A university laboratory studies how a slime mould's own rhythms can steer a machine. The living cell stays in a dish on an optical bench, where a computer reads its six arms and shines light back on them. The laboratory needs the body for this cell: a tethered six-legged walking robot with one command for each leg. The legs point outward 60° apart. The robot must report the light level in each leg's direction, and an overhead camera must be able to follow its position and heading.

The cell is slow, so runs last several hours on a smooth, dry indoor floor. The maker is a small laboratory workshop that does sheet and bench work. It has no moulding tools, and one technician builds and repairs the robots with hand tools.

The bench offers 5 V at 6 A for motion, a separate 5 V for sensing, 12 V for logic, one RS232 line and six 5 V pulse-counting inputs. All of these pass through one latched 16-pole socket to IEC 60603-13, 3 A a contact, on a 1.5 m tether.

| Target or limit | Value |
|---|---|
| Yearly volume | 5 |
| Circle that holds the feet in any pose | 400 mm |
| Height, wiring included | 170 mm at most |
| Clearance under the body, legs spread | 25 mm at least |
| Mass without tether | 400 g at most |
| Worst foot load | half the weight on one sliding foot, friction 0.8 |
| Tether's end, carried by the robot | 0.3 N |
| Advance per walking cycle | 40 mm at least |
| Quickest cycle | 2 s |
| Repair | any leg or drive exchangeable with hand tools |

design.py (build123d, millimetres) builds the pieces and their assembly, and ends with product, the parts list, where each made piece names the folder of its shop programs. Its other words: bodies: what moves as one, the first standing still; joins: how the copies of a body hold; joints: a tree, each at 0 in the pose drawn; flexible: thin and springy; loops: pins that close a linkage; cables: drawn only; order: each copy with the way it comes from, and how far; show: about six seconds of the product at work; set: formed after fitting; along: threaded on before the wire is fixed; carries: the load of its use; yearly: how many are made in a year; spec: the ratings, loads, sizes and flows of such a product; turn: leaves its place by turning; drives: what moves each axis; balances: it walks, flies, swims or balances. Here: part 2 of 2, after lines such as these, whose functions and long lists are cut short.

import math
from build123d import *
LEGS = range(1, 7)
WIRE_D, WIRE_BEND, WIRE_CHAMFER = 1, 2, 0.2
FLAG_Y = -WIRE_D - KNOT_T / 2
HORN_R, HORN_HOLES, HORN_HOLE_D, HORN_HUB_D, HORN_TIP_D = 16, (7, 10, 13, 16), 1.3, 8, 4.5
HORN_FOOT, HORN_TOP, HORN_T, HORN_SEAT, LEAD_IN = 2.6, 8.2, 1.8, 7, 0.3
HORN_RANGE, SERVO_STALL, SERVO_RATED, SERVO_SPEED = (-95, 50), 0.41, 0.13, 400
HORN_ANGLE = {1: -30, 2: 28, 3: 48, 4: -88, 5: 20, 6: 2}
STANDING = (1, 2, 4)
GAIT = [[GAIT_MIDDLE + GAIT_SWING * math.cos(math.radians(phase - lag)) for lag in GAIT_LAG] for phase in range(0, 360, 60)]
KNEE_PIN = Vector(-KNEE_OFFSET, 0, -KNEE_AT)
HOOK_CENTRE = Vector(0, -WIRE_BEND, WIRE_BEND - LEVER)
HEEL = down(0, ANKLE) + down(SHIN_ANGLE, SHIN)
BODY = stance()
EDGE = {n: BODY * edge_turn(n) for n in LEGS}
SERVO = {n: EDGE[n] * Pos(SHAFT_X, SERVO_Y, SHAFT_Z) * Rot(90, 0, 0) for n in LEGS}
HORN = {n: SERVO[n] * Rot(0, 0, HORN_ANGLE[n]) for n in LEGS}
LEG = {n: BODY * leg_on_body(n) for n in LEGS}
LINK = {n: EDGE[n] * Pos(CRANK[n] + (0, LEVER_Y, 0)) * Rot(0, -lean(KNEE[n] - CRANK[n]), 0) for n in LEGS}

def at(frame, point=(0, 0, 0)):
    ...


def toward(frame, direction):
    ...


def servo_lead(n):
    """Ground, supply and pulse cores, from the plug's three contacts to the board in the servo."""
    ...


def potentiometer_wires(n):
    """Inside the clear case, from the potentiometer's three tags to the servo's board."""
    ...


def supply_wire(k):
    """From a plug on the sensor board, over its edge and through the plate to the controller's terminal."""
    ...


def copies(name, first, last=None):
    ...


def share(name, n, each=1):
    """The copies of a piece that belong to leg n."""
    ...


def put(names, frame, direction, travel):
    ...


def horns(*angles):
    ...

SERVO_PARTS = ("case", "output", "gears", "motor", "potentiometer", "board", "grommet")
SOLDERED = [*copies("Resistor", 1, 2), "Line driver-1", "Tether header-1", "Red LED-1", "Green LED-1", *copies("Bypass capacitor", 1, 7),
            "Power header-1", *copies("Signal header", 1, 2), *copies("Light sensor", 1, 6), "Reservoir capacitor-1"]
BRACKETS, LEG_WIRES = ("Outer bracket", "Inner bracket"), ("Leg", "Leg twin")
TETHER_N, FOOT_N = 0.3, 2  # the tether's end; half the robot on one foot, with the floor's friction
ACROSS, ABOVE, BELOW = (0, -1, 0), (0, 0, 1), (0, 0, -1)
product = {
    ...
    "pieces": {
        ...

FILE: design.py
        "Resistor": {"bought": "metal film resistor 330 ohm 0.25 W", "material": "ceramic", "finish": "#7cc4d0 plastic", "grams": 0.2},
        "Line driver": {"bought": "octal line driver 74HCT541, 5 V, in a DIP-20 socket", "material": "PBT-GF30", "finish": "black plastic", "grams": 2.6},
        "Tether header": {"bought": "latched right-angle header 2 x 8, IEC 60603-13, 3 A a pin", "material": "PBT-GF30", "finish": "black plastic", "grams": 5.5},
        "Reservoir capacitor": {"bought": "electrolytic capacitor 6800 uF 10 V, 16 x 31.5", "material": "aluminium", "finish": "black plastic", "grams": 9.5},
        "Green LED": {"bought": "green LED 5 mm, 2.1 V 20 mA", "material": "PC", "finish": "#a9cfa4 plastic", "grams": 0.3},
        "Red LED": {"bought": "red LED 3 mm, 1.9 V 20 mA", "material": "PC", "finish": "#d02818 plastic", "grams": 0.15},
        "Power header": {"bought": "pin header JST B2P-VH, 10 A", "material": "PA6", "finish": "white plastic", "grams": 0.6},
        "Power plug": {"bought": "crimp plug JST VHR-2N, 10 A", "material": "PA6", "finish": "black plastic", "grams": 0.9},
        "Signal header": {"bought": "pin header KK 254, 2 poles, 4 A", "material": "PA6", "finish": "white plastic", "grams": 0.3},
        "Signal plug": {"bought": "crimp plug KK 254, 2 poles, 4 A", "material": "PA6", "finish": "#16282a plastic", "grams": 0.4},
        "Servo controller": {"bought": "serial servo controller board, 8 channels, RS232, 7 to 15 V logic, 5 V 6 A servo rail", "material": "FR4",
                             "finish": "#14241a plastic", "grams": 14},
        "Servo plug": {"bought": "servo lead plug, 3 poles at 2.54 mm, 3 A", "material": "PA6", "finish": "black plastic", "grams": 0.4},
    },
    "bodies": {
        "body": ["Plate-1"],
        **{f"horn {n}": [f"Servo output-{n}", f"Horn-{n}", f"Horn screw-{n}"] for n in LEGS},
        **{f"lever {n}": [f"Lever-{n}"] for n in LEGS},
        **{f"leg {n}": [f"Leg-{n}", f"Leg twin-{n}", f"Knot-{n}", f"Toe sleeve-{n}", *share("Hip keeper", n, 2)] for n in LEGS},
    },
    "joins": [
        *([f"Clip tape-{n}", "Plate-1", "glue"] for n in LEGS),  # self-adhesive
        *([f"Hinge clip-{n}", f"Clip tape-{n}", "clamp"] for n in LEGS),
        # the knot is crimped, then soft-soldered over its whole length, on the bench, before any lever is near
        *([f"Knot-{n}", f"{wire}-{n}", how] for n in LEGS for wire in LEG_WIRES for how in ("crimp", "solder")),
        *([keeper, f"{wire}-{n}", "crimp"] for n in LEGS for keeper, wire in zip(share("Hip keeper", n, 2), LEG_WIRES)),
        *([f"Toe sleeve-{n}", f"{wire}-{n}", "press"] for n in LEGS for wire in LEG_WIRES),  # shrunk on by heat
        *([nut, f"{bracket}-{n}", "press"] for n in LEGS for nut, bracket in zip(share("Clinch nut", n, 2), BRACKETS)),
        *([part, "Sensor board-1", "solder"] for part in SOLDERED),
        # the plugs are held by their spring contacts and pull off by hand
        ["Power plug-1", "Power header-1", "press"],
        *([f"Signal plug-{k}", f"Signal header-{k}", "press"] for k in (1, 2)),
        *([f"Servo plug-{n}", "Servo controller-1", "press"] for n in LEGS),
    ],
    "joints": [joint for n in LEGS for joint in (
        {"name": f"servo {n}", "type": "hinge", "on": "body", "moves": f"horn {n}", "at": at(SERVO[n]), "axis": toward(EDGE[n], ACROSS),
         "range": [end - HORN_ANGLE[n] for end in HORN_RANGE]},
        {"name": f"horn pin {n}", "type": "hinge", "on": f"horn {n}", "moves": f"lever {n}",
         "at": at(HORN[n], (0, -HORN_R, HORN_TOP - HORN_T / 2)), "axis": toward(EDGE[n], ACROSS)},
        {"name": f"hip {n}", "type": "hinge", "on": "body", "moves": f"leg {n}", "at": at(LEG[n]), "axis": toward(EDGE[n], ACROSS)})],
    "loops": [{"between": [f"lever {n}", f"leg {n}"], "at": at(LEG[n], KNEE_PIN + (0, FLAG_Y, 0)), "axis": toward(EDGE[n], ACROSS)} for n in LEGS],
    # The servo's published torque is at stall; it bears a third of that for long, and the gait asks 0.04 N m
    "drives": [{"joint": f"servo {n}", "by": [f"Servo case-{n}", f"Servo output-{n}"], "rated": SERVO_RATED, "peak": SERVO_STALL,
                "speed": SERVO_SPEED} for n in LEGS],
    "balances": True,  # it walks
    "carries": [{"on": ["Tether header-1"], "newtons": TETHER_N}],
    # The tether is 1.5 m of single 22 AWG wires in a 2 x 8 crimp socket, 3 A a contact; ribbon cable would not bear the servo rail.
    # Rails, all from the bench supply through the tether header; the fuse and the stop switch of the servo rail are on the bench:
    #   servo 5 V, 6 A with all six stalled: pins 1-3, back on 4-6; 2 A a wire, 0.32 V lost in the tether
    #     > reservoir capacitor > power plug, red and black 0.75 mm2 > controller > six leads
    #   controller 12 V, 10 mA: pin 7, back on 4-6 > first signal plug, yellow and black > controller
    #   sensor 5 V, 50 mA: pin 10, back on 8 > six light sensors, line driver, two tracking LEDs;
    #     this return has its own copper, and meets the servos' only at the bench supply
    # RS232: pin 9 > second signal plug, yellow and black > controller. Light sensors > line driver > pins 11-16.
    # Each motor, 1 A stalled, and its potentiometer hang on the bridge inside the servo; a three-core lead brings supply and pulse.
    "cables": [*(wire for n in LEGS for wire in (*servo_lead(n), *potentiometer_wires(n))), *(supply_wire(k) for k in range(6))],
    "order": [
        {"put": ["Plate-1"]},
        put(copies("Controller screw", 1, 4), BODY, ABOVE, 20),
        put(copies("Washer", 9, 12), BODY, BELOW, 15),
        put(copies("Nut", 1, 4), BODY, BELOW, 15),
        put(copies("Standoff", 1, 4), BODY, ABOVE, 10),
        put(copies("Washer", 1, 4), BODY, BELOW, 10),
        put(copies("Screw", 1, 4), BODY, BELOW, 15),
        put(["Servo controller-1"], BODY, BELOW, 20),
        put(copies("Lock nut", 1, 4), BODY, BELOW, 20),
        # Each clip goes on bare. Its own handles hold it open to 4 mm, so that its lips pass clear over the 2.6 of plate and tape.
        # It is let go in its seat, and the handles are squeezed out of the lips.
        *(step for n in LEGS for step in (put([f"Clip tape-{n}"], EDGE[n], (1, 0, 0), 20), put([f"Hinge clip-{n}"], EDGE[n], (1, 0, 0), 20))),
        *(step for n in LEGS for step in (
            # The leg's two wires lie in a jig while the knot is put over them, crimped and soldered.
            {"group": f"leg {n}", "steps": [
                {"put": [f"Leg-{n}"]},
                put([f"Leg twin-{n}"], LEG[n], ACROSS, 10),
                put([f"Knot-{n}"], LEG[n], (1, 0, 0), 10),
                {"put": [f"Toe sleeve-{n}"], "along": f"Leg-{n}"}]},
            # The horn is threaded round the loose lever's Z-bend. The flag goes down over the hook's tail, and the leg turns round the hook.
            {"group": f"linkage {n}", "steps": [
                {"put": [f"Lever-{n}"]},
                {"put": [f"Horn-{n}"], "along": f"Lever-{n}"},
                {**put([f"@leg {n}"], LINK[n], ABOVE, 10), "turn": {"at": at(LINK[n], HOOK_CENTRE), "axis": toward(LINK[n], (-1, 0, 0)), "angle": 90}}]},
            *({"group": f"{bracket} {n}", "steps": [{"put": [f"{bracket}-{n}"]}, put([nut], BODY, BELOW, 15)]}
              for nut, bracket in zip(share("Clinch nut", n, 2), BRACKETS)),
            # The servo is centred by a tester, and the horn goes on at the middle of its range.
            {"group": f"drive {n}", "steps": [
                {"put": [f"Servo {part}-{n}" for part in SERVO_PARTS]},
                *(put([f"@{bracket} {n}"], EDGE[n], (side, 0, 0), 12) for side, bracket in zip((1, -1), BRACKETS)),
                put(share("Lug screw", n, 2), EDGE[n], ACROSS, 12),
                put([f"@linkage {n}"], EDGE[n], ACROSS, 12),
                put([f"Horn screw-{n}"], EDGE[n], ACROSS, 12)]},
            # With the plate on its back, the keepers lie in the lip's notches. The drive is laid on and screwed down. Each side of the leg
            # is sprung 9 mm outward (550 MPa), its pin slides through lip and keeper, and fine pliers crimp the keeper in its notch.
            put(share("Hip keeper", n, 2), BODY, BELOW, 10),
            put([f"@drive {n}"], BODY, BELOW, 30),
            put(share("Washer", n + len(LEGS), 2), BODY, ABOVE, 10),
            put(share("Bracket screw", n, 2), BODY, ABOVE, 15))),
        {"group": "sensor board", "steps": [{"put": ["Sensor board-1"]}, *(put([part], BODY, ABOVE, 20) for part in SOLDERED)]},
        put(["@sensor board"], BODY, ABOVE, 30),
        put(copies("Washer", 5, 8), BODY, ABOVE, 25),
        put(copies("Screw", 5, 8), BODY, ABOVE, 30),
        put(["Power plug-1", *copies("Signal plug", 1, 2)], BODY, ABOVE, 20),
        *(put([f"Servo plug-{n}"], BODY, BELOW, 20) for n in LEGS),
    ],
    "show": [{"move": horns(*GAIT[-1]), "seconds": 0.5}, *({"move": horns(*phase), "seconds": 0.3} for phase in GAIT * 3),
             {"move": horns(*HORN_ANGLE.values()), "seconds": 0.5}],
    "spec": {
        "grams": 290,
        "volts": 5,
        "loads": [{"on": f"Leg-{n}", "newtons": FOOT_N, "way": ABOVE, "at": at(LEG[n], HEEL + (0, WIRE_D / 2, 0))} for n in STANDING]},
}
